Subject: Soft gripper for potting trials

Hello,

We run the teaching workshop of a horticultural college. Students here program a small robot arm to lift young succulents out of trays and set them down again. Hard fingers and suction cups bruise or snap the leaves, and nobody wants to program a separate grasp for every plant. We would like a soft gripper: a bundle of thin tentacles that hangs over the plant and curls round it when air is let in. When the air is let out, it must let go completely.

The plants weigh up to 0.15 kg with their root ball. They are up to 110 mm across the leaves and stand about 60 mm above the soil. Students will also tug at a plant that is held, so a straight pull of 25 N on the bundle must not tear it apart.

The arm has an ISO 9409-1-50-4-M6 flange. Hanging free, the gripper may reach no more than 420 mm below that flange, or it drags over the bench when the arm is parked. It may weigh 0.5 kg at most, without the plant.

Our air controller has one outlet, a 6 mm outside diameter hose, and is set to 1.72 bar. The gripper will be splashed and full of damp soil, at room temperature, so please put nothing electrical on it.

Tentacles will get cut and pricked. A student should be able to change a single one by hand, without tools and without disturbing the others. We have hand tools and a bench drill, and no means of making rubber parts ourselves.

We need ten a year, for our own rooms and for partner colleges. We hope to stay near 200 euros each for parts and bought-in work.

Regards,
The workshop manager

---

The payload is small: 0.15 kg is 1.47 N. The difficulty is that nobody aims the grasp, so some tentacles will miss. I need enough of them that those which find a hold can carry the plant, and each must curl well whichever way it happens to face.

**One tentacle first**

A tube curls under air if one side stretches more than the other. I could bond a strip that doesn't stretch along one side, but that is a second piece and a long glue line on every tentacle. A bore that is off centre does the same in one piece. The thin wall stretches, and the tube curls toward the thick one.

I take platinum-cured silicone of 28 Shore A, 4.5 mm across, with a 1.6 mm bore set 1.05 mm off centre. That leaves walls of 0.4 and 2.5 mm. At 1.72 bar I estimate that the thin wall stretches 170%, against the 700% that the rubber bears. Before the bore swells, the bending torque is only about 0.4 N mm (0.172 N/mm² x 2.0 mm² x 1.2 mm from the section's centroid). Swollen, I put it at 1.35 N mm, with a free coil of 12.5 mm radius. Both are estimates, still to be tested.

One turn of that coil takes 2π x 12.5 = 79 mm. To get past the largest plant, a tentacle crosses half the rosette (55 mm) and goes down its height (60 mm), so 115 mm is used before it can hook under anything. A length of 180 mm would leave 65 mm, less than a turn. I choose 260 mm, which leaves 145 mm, or 1.7 turns without the 5 mm at each end that can't curl.

**How many, and where**

Torque falls from its full value when straight to nothing at the free coil, so a coil resists unrolling with half of torque over radius: 1.35 / (2 x 12.5) = 0.054 N. Friction multiplies that. With a coefficient of 0.8, which is assumed, a quarter wrap holds 0.19 N and a half wrap 0.67 N. Eight tentacles on quarter wraps would hold 1.5 N, the payload with nothing over. Twelve hold 2.3 N, so a few may miss; how many has to be tested.

A single ring of twelve leaves an open middle, where a stem can stand untouched. I use two rings: eight on a 50 mm circle and four on a 25 mm circle, turned so that each inner one lies midway in angle between two outer ones. The closest pair is 14.3 mm apart. With end fittings 11.5 mm across, that leaves 2.8 mm between them.

**Changing one by hand**

Glueing the tubes straight into the head would be cheapest, but a cut one would then have to be dug out and a new one glued in and left to cure. Each tentacle therefore ends in a luer-lock joint to ISO 80369-7, which half a turn by hand frees. A nickel-plated brass socket stays in the head. A nylon plug with a barb for 1/16 inch bore carries the tube. Both are catalogue parts, and the plug is rated at 3 bar.

The barb is 2.2 mm across, so the bore stretches by 38% over it. Six turns of cotton twine squeeze the rubber onto the barb, and a 5 mm cone of silicone adhesive covers them. The same adhesive closes the tip, 5 mm deep in the bore.

**Making 120 tubes a year**

Moulding needs a loose core 1.6 mm thick and 260 mm long. If it bows by 0.4 mm, it breaks through the thin wall. Dipping on a rod takes several coats and cures for each tube. Extruded tube with the bore already off centre avoids both: the die holds the wall, and the tube is simply cut to length. Ten heads use 31 m. Once the die is paid for, a tube costs little more than its rubber and a cut, but the die itself has no price yet.

**Air through the head**

One hose has to feed twelve ports. In a milled block that means cross-drillings and plugs, each a possible leak. In aluminium it would also weigh about 120 g more (78 cm³ x 1.5 g/cm³) and take the gripper to some 480 g, which leaves little of the 500 g. I print the manifold in resin, with its passages inside.

A 5 mm duct leads to the middle of the disc. From there a 3 mm channel runs to each inner port, where it forks to two outer ones. Each channel has 7.1 mm² and feeds at most three barbs of 0.95 mm² each, so the manifold doesn't throttle the flow. Every channel ends in a port, so uncured resin can be washed out.

The disc is 65 mm across and 20 mm high. Ports are printed 0.2 mm under core size, then drilled and tapped 1/4-28 UNF. They are 17 mm deep, which leaves a 3 mm roof.

An inlet in the disc's rim would leave only about 1.5 mm of resin between its thread and the nearest ports. I put it in the end of an upright tang instead, 11 mm above the disc. The tang is 14 mm thick, which leaves 2.1 mm beside the Rp1/8 thread. Air stresses that wall by only 0.172 x 9.73 / (2 x 2.1) = 0.4 MPa, but a taper thread driven home could split it. The push-in fitting therefore goes in by hand, at 0.5 N m, with epoxy thread sealant, and its hexagon stays 2.5 mm clear.

**Getting at the arm's screws**

If head and flange were one piece, the disc would block a straight key to the four M6 screws on their 50 mm circle. So a separate bracket, also printed in resin, is bolted to the arm first, and its fork takes the tang on two stainless M5 screws. Its shoulders slope from 25 mm down to 15 mm under the flange, which makes room for the M6 heads and washers.

The slot has 0.15 mm of play a side, which the M5 screws close by bending the 5.35 mm cheeks. The slot is 36 mm deep, though the tang fills only 18 mm of it. The screws thus sit 26 mm below its root, and the strain there is 1.5 x 5.35 x 0.15 / 26² = 0.18%. A slot that ended at the tang would leave 8 mm, and the same sum gives nearly 2%, too much for a printed resin.

**Assembly and service**

On the bench, each tube is pushed onto its barb, plugged at the tip, bound, sealed and tried alone under air. The sockets go into the manifold with sealant at 0.3 N m, inner ring first, and then the inlet fitting. The tang goes into the fork, and the M5 screws, washers and lock nuts follow. The tentacles are twisted on last, inner ring first, and the hose is pushed in. No tentacle needs turning to a set angle.

**Check against the brief**

- Payload 0.15 kg: 2.3 N estimated against 1.47 N; to be tested. Shared evenly, each hook carries 0.12 N. With the stem 9 mm from the bend that asks 1.1 N mm. A straight tube gives 1.35 but one curled as drawn 1.0 at most, so the hold depends on friction too. If wet leaves prove too slippery, the tube needs more torque or the head more tentacles.
- Plant 110 mm across and 60 mm high: met on length, with 1.7 turns left; the grasp is to be tested.
- Pull of 25 N: 2.1 N each if shared evenly, or 0.15 MPa in the rubber. A tangle won't share evenly, so the barbs are to be tested.
- Full release: the tubes are made straight and have no latch; to be tested with leaves.
- Leaves not bruised or snapped: not shown; a hook's 0.12 N on a single leaf has to be tried on young plants.
- Reach: met. 85 mm of head, 22 mm of fittings and 261 mm of tentacle make 368 mm, against 420.
- Mass: met. The pieces add up to about 360 g, against 500.
- Flange: met, with four 6.6 mm holes and a 6.1 mm pin hole on a 50 mm circle, and a 31.35 mm spigot for the 31.5 mm recess.
- 6 mm hose and nothing electrical: met. The inlet takes 6 mm tube, and only air enters the head.
- Splashes and damp soil: to be tested. The metal parts are stainless steel or nickel-plated brass, and the twine lies under adhesive.
- 1.72 bar: within the ratings of the bought fittings; the tube and the printed manifold are to be tested.
- One tentacle changed by hand, without disturbing the others: to be tested for the outer eight, which are reached from outside. Missed for the inner four: 2.8 mm beside the plug is too tight for fingers, so the two nearest outer tentacles come off first. That is the price of filling the middle. Before release, the manifold must therefore carry the inner four joints lower, below the outer plugs and their adhesive, where fingers can push the limp outer tubes aside. How much lower has to be tried by hand; it adds weight and uses some of the 52 mm left in reach. The model doesn't have this change yet: all twelve joints still sit at one height.
- 200 euros: not costed. Quotes are needed for the die and tube, the printed head pieces and the catalogue fittings.

Some weak spots stay open. One leak vents all twelve tentacles, and lost air drops the plant. Against a leak, each port needs a restrictor, which isn't in the model yet. Whether a plant may drop when the supply fails is a question for the workshop, still unanswered. The likeliest place to burst is the thin wall just beyond the barb, where the adhesive ends; if it does so on test, that wall must be thicker.

design.py (build123d, millimetres) builds the pieces and their assembly, and ends with product, the parts list, where each made piece names the folder of its shop programs. Its other words: bodies: what moves as one, the first standing still; joins: how the copies of a body hold; joints: a tree, each at 0 in the pose drawn; after: joints that move first; flexible: thin and springy; order: each copy with the way it comes from, and how far; show: about six seconds of the product at work; stands: false if it is held, hung or bolted down; mounted: what a wall, door or bench holds; comes_out: pulls right out; slack: loose by nature, but captive; tube: a soft hose that may be pinched shut; prop: only held or worked on; flexes: a piece that bends as the hinge; limbs: a latch, tab or flap that bends as part of its piece; carries: the load of its use; yearly: how many are made in a year; spec: the ratings, loads, sizes and flows of such a product; lead: screwed in along its way; drives: what moves each axis; tools: tool points with their payload.

FILE: design.py
"""Tentacle gripper: twelve like silicone filaments on one printed air manifold. They hang straight, and curl round a load under air."""

import math

from build123d import *


UP = (Align.CENTER, Align.CENTER, Align.MIN)
DOWN = (Align.CENTER, Align.CENTER, Align.MAX)

# ---- Head: heights count from the manifold's port face
FACE_Z = 285  # port face above the floor
DISC_D, DISC_H = 65, 20
FACE_CHAMFER, TOP_CHAMFER, RIM_BLEND_R = 2.5, 3, 2
TANG_W, TANG_T, TANG_H = 51, 14, 29  # upright block that the bracket's fork takes
DUCT_D, DUCT_BEND_R = 5, 6  # from the inlet down to the middle of the disc
CHANNEL_D, CHANNEL_Z = 3, 15  # one to each inner port, where it forks to two outer ones; each flushes out through its port
LEAD_IN = 0.5

OUTER_CIRCLE, OUTER_PORTS = 50, 8
INNER_CIRCLE, INNER_PORTS = 25, 4
RINGS = [(OUTER_CIRCLE, OUTER_PORTS), (INNER_CIRCLE, INNER_PORTS)]
PORTS = [(circle / 2, (k + 0.5) * 360 / count) for circle, count in RINGS for k in range(count)]  # radius, angle
PORT_D, PORT_PITCH, PORT_CORE = 6.35, 0.907, 5.5  # 1/4-28 UNF
PORT_L, PORT_DEPTH = 13, 17  # two diameters of thread, and the hole that meets the channel
# The ports are printed as drawn and then drilled and tapped, so they stand under their core size, not at the major diameter
PILOT_UNDER = 0.2

INLET_Z = 31
INLET_D, INLET_PITCH, INLET_CORE = 9.73, 0.907, 8.6  # Rp1/8 to ISO 7-1
INLET_DEPTH, INLET_TAPPED = 13, 11

# ---- Bracket and its screws
FORK_Z, FORK_T, FORK_H, FORK_CORNER_R, FORK_EDGE_R = 31, 25, 40, 3, 1
FORK_PLAY = 0.15  # a side, over the tang; the screws draw the cheeks in by this
SLOT_H, SHOULDER_H, FORK_NECK_T = 36, 8, 15  # depth of the fork, and the slope from its cheeks to the neck
# Flange for an arm, to ISO 9409-1-50-4-M6. It is bolted on first, with the arm's four M6 screws on washers at 1 N m, and its 6 mm pin
FLANGE_D, FLANGE_T, FLANGE_CIRCLE, FLANGE_BOLTS, FLANGE_HOLE, PIN_HOLE = 63, 6, 50, 4, 6.6, 6.1
SPIGOT_D, SPIGOT_PLAY, SPIGOT_H, RECESS_D, RECESS_DEPTH = 31.5, 0.15, 3, 25, 6
SCREW_Z, SCREW_SPAN = 41, 30
SCREW_X = (-SCREW_SPAN / 2, SCREW_SPAN / 2)
SCREW_D, SCREW_L, SCREW_HOLE = 5, 35, 5.5
HEAD_D, HEAD_H, KEY_AF, KEY_DEPTH = 8.5, 5, 4, 2.75
WASHER_BORE, WASHER_D, WASHER_T = 5.3, 10, 1
NUT_AF, NUT_H, NUT_CROWN_D, NUT_CROWN_H = 8, 4.7, 7.5, 1.5  # nylon-insert nuts on the rear cheek

# ---- Push-in inlet and hose
FITTING_AF, FITTING_HEX_H, FITTING_D, FITTING_H, FITTING_BORE = 13, 8, 11.8, 11, 4
# The R1/8 stud goes in by hand (0.5 N m) with epoxy thread sealant, which seals and locks it without wedging the tang; its taper is left out
FITTING_THREAD_L, FITTING_STAND_OFF = 9.5, 2.5  # the hexagon stands clear of the tang
COLLET_SLEEVE_D, COLLET_SUNK, COLLET_OUT, COLLET_D, COLLET_T = 8, 4.5, 3, 12, 1.4
JAWS, JAW_L, JAW_SLIT, JAW_BITE, JAW_BARB = 4, 1.5, 0.6, 0.1, 0.4  # the collet's jaws bite into the hose
HOSE_D, HOSE_BORE, HOSE_IN, HOSE_OUT = 6, 4, 15, 40  # the end of the clear hose from the pressure controller

# ---- Luer-lock joint to ISO 80369-7: 6% taper, 4 mm at the tip. Its two-start lock thread is drawn square
LUER_TIP_D, LUER_TAPER, LUER_MALE_L, LUER_FEMALE_L, LUER_ENGAGED = 4, 0.06, 9, 7.5, 5
LOCK_ROOT_D, LOCK_CREST_D, LOCK_LEAD, LOCK_TURNS, RIDGE_T = 8, 7, 5, 1.15, 0.8
LUG_D, LUG_ANGLE, LUG_Z = 7.8, 40, 0.8  # across the two lugs, the arc of each, and its height over the socket's mouth
# A socket stays in for good: its shoulder seats on the port face at 0.3 N m, and epoxy thread sealant seals and locks its stud
STUD_L, SOCKET_BORE, SOCKET_SHOULDER_D = 13, 3, 9.5
KNURL_D, KNURL_L, KNURL_DEPTH, KNURL_TEETH, KNURL_ROWS, KNURL_LAND = 10.3, 10, 0.3, 20, 9, 0.5
NECK_D, NECK_L = 6.4, 6
PLUG_D, PLUG_AF, PLUG_H, PLUG_EDGE_R, PLUG_FLOOR, PLUG_BORE = 11.5, 10.6, 8.9, 0.8, 2, 2.4
BARB_L, BARB_STEM_D, BARB_D, BARB_TIP_D, BARB_CONE_L, BARB_BORE = 5, 1.7, 2.2, 1.5, 2.2, 1.1  # for 1/16 inch bore
ROOT_DROP = KNURL_L + NECK_L - LUER_ENGAGED + LUER_MALE_L + PLUG_FLOOR  # port face to the top of a filament
TWINE_D, TWINE_TURNS, TWINE_FROM, BOUND_D = 0.5, 6, 0.5, 4.3  # twine round the root, under the adhesive
BOND_TOP_D, BOND_END_D, BOND_L = 10.4, 6.4, 5

# ---- Twelve like filaments of platinum-cured silicone, 28 Shore A, made straight. Air stretches the thin wall, so each coils toward its thick one.
# A coil wraps what it touches whichever way it faces, so any filament suits any port, at any angle.
FILAMENT_L = 260
FILAMENT_D = 4.5
BORE_D, THIN_WALL = 1.6, 0.4  # the thick wall is 2.5; at working pressure the thin one stretches 170% of the 700% that it bears
BORE_OFFSET = (FILAMENT_D - BORE_D) / 2 - THIN_WALL
TIP_PLUG_L, TIP_CAP_H = 5, 1.2  # adhesive that closes the bore, and its bead over the end
FLEX_DEPTH, HOOK_L = 8, 60  # a filament sways just under the adhesive, and its free end curls
HOOK_RANGE = (0, 165)

# Each row: the way that the plant pushes a vented filament aside (degrees from +x), the most that it does so,
# the sway at which the filament then lies on it, and the curl at which its hook bears under air
GRASP = {
    1: (300, 27, 27, 110), 2: (345, 33, 14, 100), 3: (155, 34, 2, 70), 4: (140, 21, 3, 100), 5: (215, 23, 23, 130), 6: (165, 27, 27, 135),
    7: (260, 21, 21, 125), 8: (285, 20, 20, 105), 9: (330, 29, 29, 105), 10: (140, 29, 5, 90), 11: (240, 26, 26, 120), 12: (245, 27, 27, 110),
}

# ---- Air and load
# The only supply is air, 0 to 1.72 bar: hose, inlet, duct, channels, twelve sockets and plugs, twelve bores.
# The head has no wire, board or sensor. The controller that fills and vents the hose stands apart and is left out.
WORKING_BAR = 1.72
# At that pressure a free filament winds 3.2 coils of 12.5 mm radius. It resists unrolling with 0.054 N, which friction (0.8)
# raises to 0.19 N over a quarter wrap and 0.67 N over a half: 2.3 and 8 N for the bundle.
CURL_TORQUE = 0.00135  # N m, of a filament that is held straight at working pressure
CROOK = 9  # from a hook's bend to where a stem or leaf lies in it
CURL_SPEED = 180  # degrees a second, an estimate
PAYLOAD_KG = 0.15
PULL_OUT_N = 27.6
HEAD_GRAMS = 360

# ---- The load: a succulent with its root ball, which waits behind the vented bundle
CROWN = (27, 76, 71.5)
APPROACH = Vector(-30, -95, 50)  # of the plant into the bundle, as seen from the head
CROWN_R, STEM_D, STEM_L = 15, 14, 22
PLANT_AXIS = Vector(-0.4, -0.6, 0.7).normalized()
PLANT_PLANE = Plane((0, 0, 0), x_dir=PLANT_AXIS.cross(Vector(0, -1, 0)), z_dir=PLANT_AXIS.cross(Vector(0, -1, 0)).cross(PLANT_AXIS))  # its y runs up the stem
SOIL_TOP_D, SOIL_END_D, SOIL_H, SOIL_R = 60, 54, 42, 15
ROOT_TIPS = [(8, 23, -71.5), (20, 30, -68), (13, 35, -66)]
ROOT_TIP_D, ROOT_TOP_D, ROOT_L = 2, 8, 24
LEAF_CUP = 0.07
LEAF_SHAPE = [(0, 0.35, 0.6), (0.2, 0.65, 0.8), (0.4, 0.92, 1), (0.6, 1.1, 1), (0.78, 1.1, 0.95), (0.92, 0.8, 0.7), (1, 0.15, 0.25)]  # along, width, thickness
LEAF_FROM, LEAF_T = 12, 4.5
LEAVES = [  # tip from the crown, width
    (-57, 17, 37, 13), (-29, 25, 58, 19), (-14, 27, 62, 17), (40, 17, 52, 19), (13, 21, 61, 17), (62, -1, 19, 15),
    (-64, -7, 6, 16), (-59, 1, 26, 17), (-54, -31, -14, 16), (-58, -21, 11, 16), (60, -11, 1, 14), (-41, 3, 44, 16),
    (42, -7, 41, 14), (-16, -43, -37, 19), (49, 17, 27, 11), (-6, 11, 57, 17), (50, -21, 19, 15), (11, -47, -31, 19),
    (-40, -37, 10, 13), (-43, -17, -30, 16), (42, -33, 1, 15), (-19, 5, 49, 14), (-23, -47, -4, 19), (23, -35, -31, 15),
    (-39, -13, 32, 13), (-1, -36, -37, 14), (6, 1, 51, 13), (-28, -4, 42, 14), (49, 5, -5, 11), (-37, -23, 22, 13),
    (-6, -2, 48, 13), (6, -47, 9, 18), (14, -21, 39, 10), (34, -27, -15, 16), (-27, -17, 33, 11), (17, -31, 29, 13),
    (-28, -31, 18, 10), (-18, -41, 5, 11), (7, -11, 43, 10), (-15, -9, 40, 10), (-2, -12, 40, 10), (-21, -26, 24, 8),
    (8, -31, 25, 8), (3, -37, 15, 9), (-9, -35, 14, 10), (2, -23, 30, 6), (-7, -18, 32, 8), (-3, -28, 23, 6),
    (-53, -10, -5, 15), (-30, -27, -33, 15), (28, 9, 43, 14), (-46, -5, -20, 14),
]


def polar(radius, angle, z=0):
    return Vector(radius * math.cos(math.radians(angle)), radius * math.sin(math.radians(angle)), z)


def across(vector, axis):
    """The part of a vector that is square to a unit axis."""
    return vector - axis * vector.dot(axis)


def make_manifold():
    inlet_face = Plane((-TANG_W / 2, 0, INLET_Z), z_dir=(1, 0, 0))
    with BuildPart() as manifold:
        Cylinder(DISC_D / 2, DISC_H, align=UP)
        chamfer(manifold.edges().group_by(Axis.Z)[0], FACE_CHAMFER)
        chamfer(manifold.edges().group_by(Axis.Z)[-1], TOP_CHAMFER)
        fillet(manifold.edges().filter_by(GeomType.CIRCLE).group_by(SortBy.RADIUS)[-1], RIM_BLEND_R)
        with BuildSketch(Plane.XY.offset(DISC_H)):
            RectangleRounded(TANG_W, TANG_T, LEAD_IN)
        extrude(amount=TANG_H)
        chamfer(manifold.edges().group_by(Axis.Z)[-1], LEAD_IN * 0.8)
        # channels
        for inner in PORTS[OUTER_PORTS:]:
            fork = polar(*inner, CHANNEL_Z)
            outer = [polar(OUTER_CIRCLE / 2, inner[1] + side * 180 / OUTER_PORTS, CHANNEL_Z) for side in (-1, 1)]
            for end in (Vector(0, 0, CHANNEL_Z), *outer):
                with BuildSketch(Plane(fork, z_dir=end - fork)):
                    Circle(CHANNEL_D / 2)
                extrude(amount=(end - fork).length, mode=Mode.SUBTRACT)
        # duct and inlet port
        with BuildLine(Plane.XZ) as duct:
            FilletPolyline((-TANG_W / 2, INLET_Z), (0, INLET_Z), (0, CHANNEL_Z), radius=DUCT_BEND_R)
        with BuildSketch(inlet_face):
            Circle(DUCT_D / 2)
        sweep(path=duct.wire(), mode=Mode.SUBTRACT)
        with Locations(inlet_face):
            Cylinder((INLET_CORE - PILOT_UNDER) / 2, INLET_DEPTH, align=UP, mode=Mode.SUBTRACT)
            Cone(INLET_D / 2, INLET_D / 2 - 1, 1, align=UP, mode=Mode.SUBTRACT)
        # twelve outlet ports
        with Locations(*[polar(*port) for port in PORTS]):
            Cylinder((PORT_CORE - PILOT_UNDER) / 2, PORT_DEPTH, align=UP, mode=Mode.SUBTRACT)
            Cone(PORT_D / 2, PORT_D / 2 - 1, 1, align=UP, mode=Mode.SUBTRACT)
        with BuildSketch(Plane.XZ):
            with Locations(*[(x, SCREW_Z) for x in SCREW_X]):
                Circle(SCREW_HOLE / 2)
        extrude(amount=TANG_T, both=True, mode=Mode.SUBTRACT)
    return manifold.part


def make_bracket():
    slot, neck = TANG_T / 2 + FORK_PLAY, FORK_H + SHOULDER_H
    with BuildPart() as bracket:
        # fork
        with BuildSketch(Plane.YZ):
            with BuildLine():
                Polyline((0, SLOT_H), (slot, SLOT_H), (slot, LEAD_IN), (slot + LEAD_IN, 0), (FORK_T / 2, 0), (FORK_T / 2, FORK_H),
                         (FORK_NECK_T / 2, neck), (0, neck), close=True)
            make_face()
            mirror(about=Plane.YZ)
        extrude(amount=TANG_W / 2, both=True)
        fillet(bracket.edges().filter_by(Axis.X).filter_by_position(Axis.Z, SLOT_H, FORK_H), FORK_EDGE_R)
        with BuildSketch(Plane.XZ):
            RectangleRounded(TANG_W, neck + FLANGE_T, FORK_CORNER_R, align=(Align.CENTER, Align.MIN))
            with Locations(*[(x, SCREW_Z - FORK_Z) for x in SCREW_X]):
                Circle(SCREW_HOLE / 2, mode=Mode.SUBTRACT)
        extrude(amount=FORK_T, both=True, mode=Mode.INTERSECT)
        # flange, spigot, bolt holes and pin hole
        with Locations((0, 0, neck)):
            Cylinder(FLANGE_D / 2, FLANGE_T, align=UP)
            chamfer(bracket.edges().filter_by(GeomType.CIRCLE).group_by(SortBy.RADIUS)[-1], LEAD_IN)
            Cylinder((SPIGOT_D - SPIGOT_PLAY) / 2, FLANGE_T + SPIGOT_H, align=UP)
            chamfer(bracket.edges().group_by(Axis.Z)[-1], LEAD_IN)
            with PolarLocations(FLANGE_CIRCLE / 2, FLANGE_BOLTS, 180 / FLANGE_BOLTS):
                Cylinder(FLANGE_HOLE / 2, FLANGE_T, align=UP, mode=Mode.SUBTRACT)
            with Locations((0, FLANGE_CIRCLE / 2)):
                Cylinder(PIN_HOLE / 2, FLANGE_T, align=UP, mode=Mode.SUBTRACT)
        with Locations((0, 0, neck + FLANGE_T + SPIGOT_H)):
            Cylinder(RECESS_D / 2, RECESS_DEPTH, align=DOWN, mode=Mode.SUBTRACT)
    return bracket.part


def make_screw():
    with BuildPart() as screw:
        Cylinder(HEAD_D / 2, HEAD_H, align=UP)
        chamfer(screw.edges().group_by(Axis.Z)[-1], 0.4)
        Cylinder(SCREW_D / 2, SCREW_L, align=DOWN)
        chamfer(screw.edges().group_by(Axis.Z)[0], 0.6)
        with BuildSketch(Plane.XY.offset(HEAD_H)):
            RegularPolygon(KEY_AF / 2, 6, major_radius=False)
        extrude(amount=-KEY_DEPTH, mode=Mode.SUBTRACT)
    return screw.part


def make_nut():
    with BuildPart() as nut:
        Cylinder(NUT_AF / 2 + 0.7, NUT_H, align=UP)
        chamfer(nut.edges().filter_by(GeomType.CIRCLE), 0.6)
        with BuildSketch():
            RegularPolygon(NUT_AF / 2, 6, major_radius=False)
        extrude(amount=NUT_H, mode=Mode.INTERSECT)
        with Locations((0, 0, NUT_H)):
            Cone(NUT_CROWN_D / 2, 0.85 * NUT_CROWN_D / 2, NUT_CROWN_H, align=UP)
        Cylinder(SCREW_D / 2, NUT_H + NUT_CROWN_H, align=UP, mode=Mode.SUBTRACT)
    return nut.part


def make_washer():
    with BuildPart() as washer:
        with BuildSketch():
            Circle(WASHER_D / 2)
            Circle(WASHER_BORE / 2, mode=Mode.SUBTRACT)
        extrude(amount=WASHER_T)
    return washer.part


def make_inlet_body():
    with BuildPart() as body:
        Cylinder(FITTING_AF / 2 + 1.1, FITTING_HEX_H, align=UP)
        chamfer(body.edges().filter_by(GeomType.CIRCLE), 1)
        with BuildSketch():
            RegularPolygon(FITTING_AF / 2, 6, major_radius=False)
        extrude(amount=FITTING_HEX_H, mode=Mode.INTERSECT)
        Cylinder(FITTING_D / 2, FITTING_H, align=UP)
        chamfer(body.edges().group_by(Axis.Z)[-1], 0.6)
        Cylinder(INLET_D / 2, FITTING_THREAD_L, align=DOWN)
        chamfer(body.edges().group_by(Axis.Z)[0], 0.5)
        with Locations((0, 0, FITTING_H)):
            Cylinder(FITTING_BORE / 2, FITTING_H + FITTING_THREAD_L, align=DOWN, mode=Mode.SUBTRACT)
            Cylinder(HOSE_D / 2, HOSE_IN - COLLET_OUT, align=DOWN, mode=Mode.SUBTRACT)
            Cylinder(COLLET_SLEEVE_D / 2, COLLET_SUNK, align=DOWN, mode=Mode.SUBTRACT)
        with Locations((0, 0, FITTING_H - COLLET_SUNK + JAW_L)):
            Cylinder(COLLET_SLEEVE_D / 2 + 2 * JAW_BARB, 2 * JAW_L, align=DOWN, mode=Mode.SUBTRACT)
    return body.part


def make_inlet_collet():
    with BuildPart() as collet:
        with Locations((0, 0, FITTING_H + COLLET_OUT)):
            Cylinder(COLLET_D / 2, COLLET_T, align=DOWN)
            chamfer(collet.edges().group_by(Axis.Z)[-1], 0.3)
            Cylinder(COLLET_SLEEVE_D / 2, COLLET_OUT + COLLET_SUNK, align=DOWN)
        with Locations((0, 0, FITTING_H - COLLET_SUNK)):
            Cone(COLLET_SLEEVE_D / 2, COLLET_SLEEVE_D / 2 + JAW_BARB, JAW_L, align=UP)
        with Locations((0, 0, FITTING_H + COLLET_OUT)):
            Cylinder(HOSE_D / 2 - JAW_BITE, COLLET_OUT + COLLET_SUNK, align=DOWN, mode=Mode.SUBTRACT)
            Cylinder(HOSE_D / 2 + JAW_BITE, COLLET_OUT + COLLET_SUNK - JAW_L, align=DOWN, mode=Mode.SUBTRACT)
        with Locations((0, 0, FITTING_H)):
            with PolarLocations(HOSE_D / 2, JAWS):
                Box(HOSE_D, JAW_SLIT, COLLET_SUNK, align=DOWN, mode=Mode.SUBTRACT)
    return collet.part


def make_hose():
    with BuildPart() as hose:
        with BuildSketch(Plane.YZ):
            Circle(HOSE_D / 2)
            Circle(HOSE_BORE / 2, mode=Mode.SUBTRACT)
        extrude(amount=-HOSE_IN - HOSE_OUT)
    return hose.part


def lock_ridge(inside_d, outside_d, z, turns):
    """A length of the right-hand lock thread, which starts on +x at the height z."""
    radius = (inside_d + outside_d) / 4
    with BuildPart() as ridge:
        with BuildLine() as path:
            Helix(LOCK_LEAD, LOCK_LEAD * turns, radius, center=(0, 0, z))
        with BuildSketch(Plane.XZ):
            with Locations((radius, z)):
                Rectangle((outside_d - inside_d) / 2, RIDGE_T)
        sweep(path=path.wire(), is_frenet=True)
    return ridge.part


def make_luer_socket():
    """Knurled female luer. Its shoulder lies on z = 0, and its stud points up."""
    end, mouth = -KNURL_L - NECK_L, LUER_TIP_D + LUER_TAPER * LUER_ENGAGED
    lug = lock_ridge(NECK_D - 0.6, LUG_D, end + LUG_Z - LOCK_LEAD * LUG_ANGLE / 720, LUG_ANGLE / 360)
    with BuildPart() as socket:
        for row in range(KNURL_ROWS + 1):
            with BuildSketch(Plane.XY.offset(-KNURL_LAND - row * (KNURL_L - 2 * KNURL_LAND) / KNURL_ROWS)):
                Polygon(*[polar(KNURL_D / 2 - KNURL_DEPTH * ((k + row) % 2), k * 180 / KNURL_TEETH) for k in range(2 * KNURL_TEETH)], align=None)
        loft(ruled=True)
        Cylinder(SOCKET_SHOULDER_D / 2, KNURL_L, align=DOWN)
        Cylinder(NECK_D / 2, KNURL_L + NECK_L, align=DOWN)
        Cylinder(PORT_D / 2, STUD_L, align=UP)
        chamfer(socket.edges().group_by(Axis.Z)[-1], LEAD_IN)
        with PolarLocations(0, 2, -LUG_ANGLE / 2):
            add(lug)
        with Locations((0, 0, end)):
            Cylinder(SOCKET_BORE / 2, STUD_L - end, align=UP, mode=Mode.SUBTRACT)
            Cone(mouth / 2, (mouth - LUER_TAPER * LUER_FEMALE_L) / 2, LUER_FEMALE_L, align=UP, mode=Mode.SUBTRACT)
    return socket.part


def make_luer_plug():
    """Male luer with its lock collar above z = 0 and its barb below."""
    tip, cone = PLUG_FLOOR + LUER_MALE_L, BARB_CONE_L - BARB_L
    ridge = lock_ridge(LOCK_CREST_D, LOCK_ROOT_D + 0.6, tip - LUER_ENGAGED + LUG_Z + RIDGE_T - LOCK_LEAD, LOCK_TURNS)
    with BuildPart() as plug:
        with BuildSketch(Plane.XZ) as section:
            Polygon((BARB_BORE / 2, -BARB_L), (BARB_TIP_D / 2, -BARB_L), (BARB_D / 2, cone), (BARB_STEM_D / 2, cone), (BARB_STEM_D / 2, 0),
                    (PLUG_D / 2, 0), (PLUG_D / 2, PLUG_H), (LOCK_ROOT_D / 2, PLUG_H), (LOCK_ROOT_D / 2, PLUG_FLOOR),
                    ((LUER_TIP_D + LUER_TAPER * LUER_MALE_L) / 2, PLUG_FLOOR), (LUER_TIP_D / 2, tip),
                    (PLUG_BORE / 2, tip), (PLUG_BORE / 2, PLUG_FLOOR), (BARB_BORE / 2, PLUG_FLOOR / 2), align=None)
            fillet(section.vertices().group_by(Axis.X)[-1], PLUG_EDGE_R)
        revolve(axis=Axis.Z)
        with BuildSketch():
            RegularPolygon(PLUG_AF / 2, 6, major_radius=False)
        extrude(amount=tip, both=True, mode=Mode.INTERSECT)
        with PolarLocations(0, 2):
            add(ridge)
    return plug.part


def make_binding():
    """Close turns of twine that squeeze the rubber onto the barb."""
    with BuildPart() as binding:
        with BuildSketch(Plane.XZ):
            with Locations(((BOUND_D + TWINE_D) / 2, -TWINE_FROM - TWINE_TURNS * TWINE_D / 2)):
                with GridLocations(0, TWINE_D, 1, TWINE_TURNS):
                    Circle(TWINE_D / 2)
                Rectangle(TWINE_D / 2, (TWINE_TURNS - 1) * TWINE_D)
        revolve(axis=Axis.Z)
    return binding.part


def make_root_bond():
    """A cone of adhesive over the binding. The filament's thin wall faces +x."""
    with BuildPart() as bond:
        with BuildSketch():
            Circle(BOND_TOP_D / 2)
        with BuildSketch(Plane.XY.offset(-BOND_L)):
            with Locations((-BORE_OFFSET, 0)):
                Circle(BOND_END_D / 2)
        loft()
        with BuildSketch():
            with Locations((-BORE_OFFSET, 0)):
                Circle(FILAMENT_D / 2)
        extrude(amount=-BOND_L, mode=Mode.SUBTRACT)
        with Locations((-BORE_OFFSET, 0, -TWINE_FROM)):
            Cylinder(BOUND_D / 2 + TWINE_D, TWINE_TURNS * TWINE_D, align=DOWN, mode=Mode.SUBTRACT)
    return bond.part


def make_filament():
    """Its bore runs down the z axis, and its thin wall faces +x."""
    with BuildPart() as filament:
        with BuildSketch():
            with Locations((-BORE_OFFSET, 0)):
                Circle(FILAMENT_D / 2)
            Circle(BORE_D / 2, mode=Mode.SUBTRACT)
        extrude(amount=-FILAMENT_L)
    return filament.part


def make_tip_plug():
    with BuildPart() as plug:
        with Locations((-BORE_OFFSET, 0)):
            Cylinder(FILAMENT_D / 2, TIP_CAP_H, align=DOWN)
        fillet(plug.edges().group_by(Axis.Z)[0], TIP_CAP_H - 0.1)
        Cylinder(BORE_D / 2, TIP_PLUG_L, align=UP)
    return plug.part


def leaf(x, y, z, width):
    along, length = Vector(x, y, z).normalized(), Vector(x, y, z).length - LEAF_FROM
    upper = across(PLANT_AXIS, along).normalized()
    with BuildPart() as blade:
        for share, wide, thick in LEAF_SHAPE:
            middle = along * (LEAF_FROM + length * share) - upper * (4 * LEAF_CUP * length * share * (1 - share))
            with BuildSketch(Plane(middle, x_dir=upper.cross(along), z_dir=along)):
                Ellipse(wide * width / 2, thick * min(LEAF_T, width / 3) / 2)
        loft()
    return blade.part


def make_succulent():
    leaves = [leaf(*row) for row in LEAVES]
    with BuildPart() as plant:
        with BuildSketch(PLANT_PLANE) as crown:
            Rectangle(CROWN_R, 2 * CROWN_R, align=(Align.MIN, Align.CENTER))
            fillet(crown.vertices().group_by(Axis.X)[-1], CROWN_R - 3)
            Rectangle(STEM_D / 2, STEM_L, align=(Align.MIN, Align.MAX))
        revolve(axis=Axis((0, 0, 0), PLANT_AXIS))
        for blade in leaves:
            add(blade)
    return plant.part


def make_root_ball():
    with BuildPart() as ball:
        with BuildSketch(PLANT_PLANE) as pot:
            Polygon((0, -STEM_L), (0, -STEM_L - SOIL_H), (SOIL_END_D / 2, -STEM_L - SOIL_H), (SOIL_TOP_D / 2, -STEM_L), align=None)
            fillet(pot.vertices().sort_by(Axis.X)[2:], SOIL_R)
        revolve(axis=Axis((0, 0, 0), PLANT_AXIS))
        for tip in ROOT_TIPS:
            with Locations(tip):
                Cone(ROOT_TIP_D / 2, ROOT_TOP_D / 2, ROOT_L, align=UP)
    return ball.part


def on_port(number, drop):
    """A point on a port's axis, so far below the port face."""
    return polar(*PORTS[number - 1], FACE_Z - drop)


def at_port(number, drop):
    """The place there, with x pointing the way that the filament's thin wall faces."""
    return Pos(on_port(number, drop)) * Rot(0, 0, GRASP[number][0])


def on_filament(number, depth):
    """A point on a filament's centre line, so far below its top."""
    return on_port(number, ROOT_DROP + depth) - polar(BORE_OFFSET, GRASP[number][0])


def bend_axis(toward):
    """Turning about this axis swings what hangs below toward that angle."""
    return polar(1, toward - 90)


NUMBERS = range(1, len(PORTS) + 1)
INLET = Pos(-TANG_W / 2 - FITTING_STAND_OFF, 0, FACE_Z + INLET_Z) * Rot(0, -90, 0)
HOSE_X = -TANG_W / 2 - FITTING_STAND_OFF - FITTING_H - COLLET_OUT + HOSE_IN

if __name__ == "__main__":
    screw, washer, nut = make_screw(), make_washer(), make_nut()
    socket, plug, filament = make_luer_socket(), make_luer_plug(), make_filament()
    binding, bond, tip_plug = make_binding(), make_root_bond(), make_tip_plug()
    front = [Pos(x, -FORK_T / 2, FACE_Z + SCREW_Z) * Rot(90, 0, 0) for x in SCREW_X]
    rear = [Pos(x, FORK_T / 2, FACE_Z + SCREW_Z) * Rot(-90, 0, 0) for x in SCREW_X]
    assembly = Compound(children=[
        Pos(0, 0, FACE_Z) * make_manifold(),  # Manifold-1
        Pos(0, 0, FACE_Z + FORK_Z) * make_bracket(),  # Bracket-1
        *[place * washer for place in front + rear],  # Washer
        *[place * Pos(0, 0, WASHER_T) * screw for place in front],  # Screw
        *[place * Pos(0, 0, WASHER_T) * nut for place in rear],  # Nut
        INLET * make_inlet_body(),  # Inlet body-1
        INLET * make_inlet_collet(),  # Inlet collet-1
        Pos(HOSE_X, 0, FACE_Z + INLET_Z) * make_hose(),  # Hose-1
        *[at_port(n, 0) * socket for n in NUMBERS],  # Luer socket
        *[at_port(n, ROOT_DROP) * plug for n in NUMBERS],  # Luer plug
        *[at_port(n, ROOT_DROP) * Pos(-BORE_OFFSET, 0, 0) * binding for n in NUMBERS],  # Binding
        *[at_port(n, ROOT_DROP) * bond for n in NUMBERS],  # Root bond
        *[at_port(n, ROOT_DROP) * filament for n in NUMBERS],  # Filament
        *[at_port(n, ROOT_DROP + FILAMENT_L) * tip_plug for n in NUMBERS],  # Tip plug
        Pos(CROWN) * make_succulent(),  # Succulent-1
        Pos(CROWN) * make_root_ball(),  # Root ball-1
    ])


def thread(male, d, pitch, start, end):
    return {"male": male, "d": d, "pitch": pitch, "from": list(start), "to": list(end)}


def parted(way_in, aside):
    """Vented: the plant is so far on its way into the bundle, and has pushed the limp filaments so far aside."""
    return {"approach": way_in * APPROACH.length, **{f"filament {n}": aside * pushed for n, (_, pushed, _, _) in GRASP.items()}}


def draped():
    """Vented: the plant is inside the bundle, and the filaments have fallen back onto it."""
    return {"approach": APPROACH.length, **{f"filament {n}": sway for n, (_, _, sway, _) in GRASP.items()}}


def filled(share):
    """Air bends all twelve together toward their thick walls; at full pressure they bear on the plant."""
    return {f"hook {n}": share * curl for n, (_, _, _, curl) in GRASP.items()}


def branch(n):
    """A filament is pushed onto its barb, plugged, bound and sealed on the bench."""
    return {"group": f"branch {n}", "steps": [
        {"put": [f"Luer plug-{n}"]},
        {"put": [f"Filament-{n}"], "from": [0, 0, -1], "travel": BARB_L + 1},
        {"put": [f"Tip plug-{n}"], "in_place": "poured"},
        {"put": [f"Binding-{n}"], "in_place": "wound"},
        {"put": [f"Root bond-{n}"], "in_place": "poured"},
    ]}


INNER_FIRST = [*NUMBERS[OUTER_PORTS:], *NUMBERS[:OUTER_PORTS]]
BELOW, LEFT, FRONT, REAR = [0, 0, -1], [-1, 0, 0], [0, -1, 0], [0, 1, 0]
PUSH_IN = "push-in pneumatic fitting R1/8, 6 mm tube, straight, 10 bar"
ADHESIVE = "RTV silicone adhesive, cured in place"
PLANT = "succulent (echeveria) with its root ball"

product = {
    "name": "Tentacle filament gripper",
    "yearly": 10,
    "pieces": {
        "Manifold": {"folder": "manifold", "material": "resin", "finish": "translucent #cfcdbd plastic",
                     "threads": [thread(False, INLET_D, INLET_PITCH, (-TANG_W / 2, 0, INLET_Z), (INLET_TAPPED - TANG_W / 2, 0, INLET_Z)),
                                 *[thread(False, PORT_D, PORT_PITCH, polar(*port), polar(*port, PORT_L)) for port in PORTS]]},
        "Bracket": {"folder": "bracket", "material": "resin", "finish": "#e3e3c8 plastic"},
        "Filament": {"folder": "filament", "material": "silicone", "finish": "#dc625a rubber"},
        "Screw": {"bought": "ISO4762 M5x35", "finish": "stainless steel"},
        "Washer": {"bought": "ISO7089 M5", "finish": "stainless steel"},
        "Nut": {"bought": "ISO7040 M5", "finish": "stainless steel"},
        "Inlet body": {"bought": PUSH_IN, "material": "brass", "finish": "nickel", "grams": 14,
                       "threads": [thread(True, INLET_D, INLET_PITCH, (0, 0, 0), (0, 0, -FITTING_THREAD_L))]},
        "Inlet collet": {"bought": PUSH_IN, "material": "acetal (POM)", "finish": "black plastic", "grams": 0.35, "flexible": True},
        "Hose": {"bought": "polyurethane air hose 6 x 4, 10 bar", "material": "TPU", "finish": "clear", "grams": 1, "tube": HOSE_D},
        "Luer socket": {"bought": "female luer-lock socket, knurled, long 1/4-28 UNF stud, 7 bar", "material": "brass", "finish": "nickel", "grams": 10,
                        "threads": [thread(True, PORT_D, PORT_PITCH, (0, 0, 0), (0, 0, STUD_L))]},
        "Luer plug": {"bought": "male luer-lock plug with 1/16 inch barb, 3 bar", "material": "PA6", "finish": "#f4f0e2 plastic", "grams": 0.7},
        "Binding": {"bought": "cotton twine 0.5 mm", "material": "cotton", "finish": "white fabric", "grams": 0.02},
        "Root bond": {"bought": ADHESIVE, "material": "silicone adhesive", "finish": "#efe2d2 rubber", "grams": 0.2},
        "Tip plug": {"bought": ADHESIVE, "material": "silicone adhesive", "finish": "#dc625a rubber", "grams": 0.03},
        "Succulent": {"bought": PLANT, "material": "plant", "finish": "#8a9c7c paint", "grams": 80, "prop": True},
        "Root ball": {"bought": PLANT, "material": "soil", "finish": "#35231d paint", "grams": 50, "prop": True},
    },
    "bodies": {"head": ["Manifold-1"], **{f"filament {n}": [f"Filament-{n}", f"Tip plug-{n}"] for n in NUMBERS},
               "plant": ["Succulent-1", "Root ball-1"]},
    # A luer plug is no press fit: its lock thread draws the cone tight, and half a turn by hand frees it
    "joins": [["Hose-1", "Inlet collet-1", "clamp"], ["Inlet collet-1", "Inlet body-1", "snap"], ["Inlet body-1", "Manifold-1", "glue"],
              *[join for n in NUMBERS for join in (
                  [f"Luer socket-{n}", "Manifold-1", "glue"],
                  [f"Luer plug-{n}", f"Luer socket-{n}", "press"],
                  [f"Filament-{n}", f"Luer plug-{n}", "press"],
                  [f"Binding-{n}", f"Filament-{n}", "tie"],
                  [f"Root bond-{n}", f"Luer plug-{n}", "glue"],
                  [f"Root bond-{n}", f"Filament-{n}", "glue"],
                  [f"Tip plug-{n}", f"Filament-{n}", "glue"])]],
    # A filament bends all along its length and in any plane, from straight to several coils.
    "joints": [*[{"name": f"filament {n}", "type": "hinge", "on": "head", "moves": f"filament {n}", "at": on_filament(n, FLEX_DEPTH),
                  "axis": bend_axis(GRASP[n][0]), "flexes": f"Filament-{n}", "slack": True} for n in NUMBERS],
               {"name": "approach", "type": "slide", "on": "head", "moves": "plant", "at": CROWN, "axis": APPROACH.normalized(),
                "range": [0, APPROACH.length], "comes_out": True, "after": {f"filament {n}": GRASP[n][1] for n in NUMBERS}}],
    "limbs": [{"name": f"hook {n}", "of": f"Filament-{n}",
               "box": [[-FILAMENT_D, -FILAMENT_D, -FILAMENT_L - 1], [FILAMENT_D, FILAMENT_D, HOOK_L - FILAMENT_L]],
               "at": on_filament(n, FILAMENT_L - HOOK_L), "axis": bend_axis(GRASP[n][0] + 180), "range": HOOK_RANGE,
               "with": [f"Tip plug-{n}"]} for n in NUMBERS],
    # Each filament is one single-acting actuator, and one pressure works all twelve together; rubber and weight straighten them
    "drives": [{"joint": f"hook {n}", "by": [f"Filament-{n}", f"hook {n}"], "rated": CURL_TORQUE, "peak": CURL_TORQUE, "speed": CURL_SPEED}
               for n in NUMBERS],
    # The twelve hooks share the payload, and hand it up to the barbs in tension
    "tools": [{"on": f"hook {n}", "at": on_filament(n, FILAMENT_L - HOOK_L + CROOK), "payload_kg": PAYLOAD_KG / len(NUMBERS)} for n in NUMBERS],
    "carries": [{"on": [f"Filament-{n}" for n in NUMBERS], "newtons": PULL_OUT_N}],
    "order": [
        {"put": ["Manifold-1"]},
        *[{"put": [f"Luer socket-{n}"], "from": BELOW, "travel": STUD_L + 1} for n in INNER_FIRST],
        {"put": ["Inlet body-1", "Inlet collet-1"], "from": LEFT, "travel": FITTING_THREAD_L},
        {"put": ["Bracket-1"], "from": [0, 0, 1], "travel": TANG_H},
        {"put": ["Washer-1", "Washer-2"], "from": FRONT, "travel": 20},
        {"put": ["Screw-1", "Screw-2"], "from": FRONT, "travel": SCREW_L + 5},
        {"put": ["Washer-3", "Washer-4"], "from": REAR, "travel": 20},
        {"put": ["Nut-1", "Nut-2"], "from": REAR, "travel": 20},
        # Each plug is twisted on with its filament hanging straight, inner ring first
        *[step for n in INNER_FIRST for step in (
            branch(n), {"put": [f"@branch {n}"], "from": BELOW, "travel": LUER_ENGAGED + 1, "lead": LOCK_LEAD, "at": on_port(n, ROOT_DROP)})],
        {"put": ["Hose-1"], "from": LEFT, "travel": HOSE_IN + 5},
        {"put": ["Succulent-1", "Root ball-1"], "from": REAR, "travel": 50},
    ],
    "show": [{"move": parted(0.3, 0.75), "seconds": 0.5}, {"move": parted(0.75, 1), "seconds": 0.6}, {"move": draped(), "seconds": 0.5},
             {"move": filled(1), "seconds": 1.2}, {"move": filled(1), "seconds": 1}, {"move": filled(0), "seconds": 1},
             {"move": parted(0.75, 1), "seconds": 0.5}, {"move": parted(0.3, 0.75), "seconds": 0.6}, {"move": parted(0, 0), "seconds": 0.5}],
    "spec": {"grams": HEAD_GRAMS, "mates": [["Bracket-1", f"PCD {FLANGE_CIRCLE}"]],
             "loads": [{"in": "Manifold-1", "bar": WORKING_BAR}],
             "flows": [{"of": "air", "bar": WORKING_BAR, "in": [HOSE_X - HOSE_IN, 0, FACE_Z + INLET_Z],
                        "out": on_port(n, ROOT_DROP + FILAMENT_L - 2 * TIP_PLUG_L), "bore": 1} for n in NUMBERS]},
    "stands": False,
    "mounted": ["Bracket-1"],
}
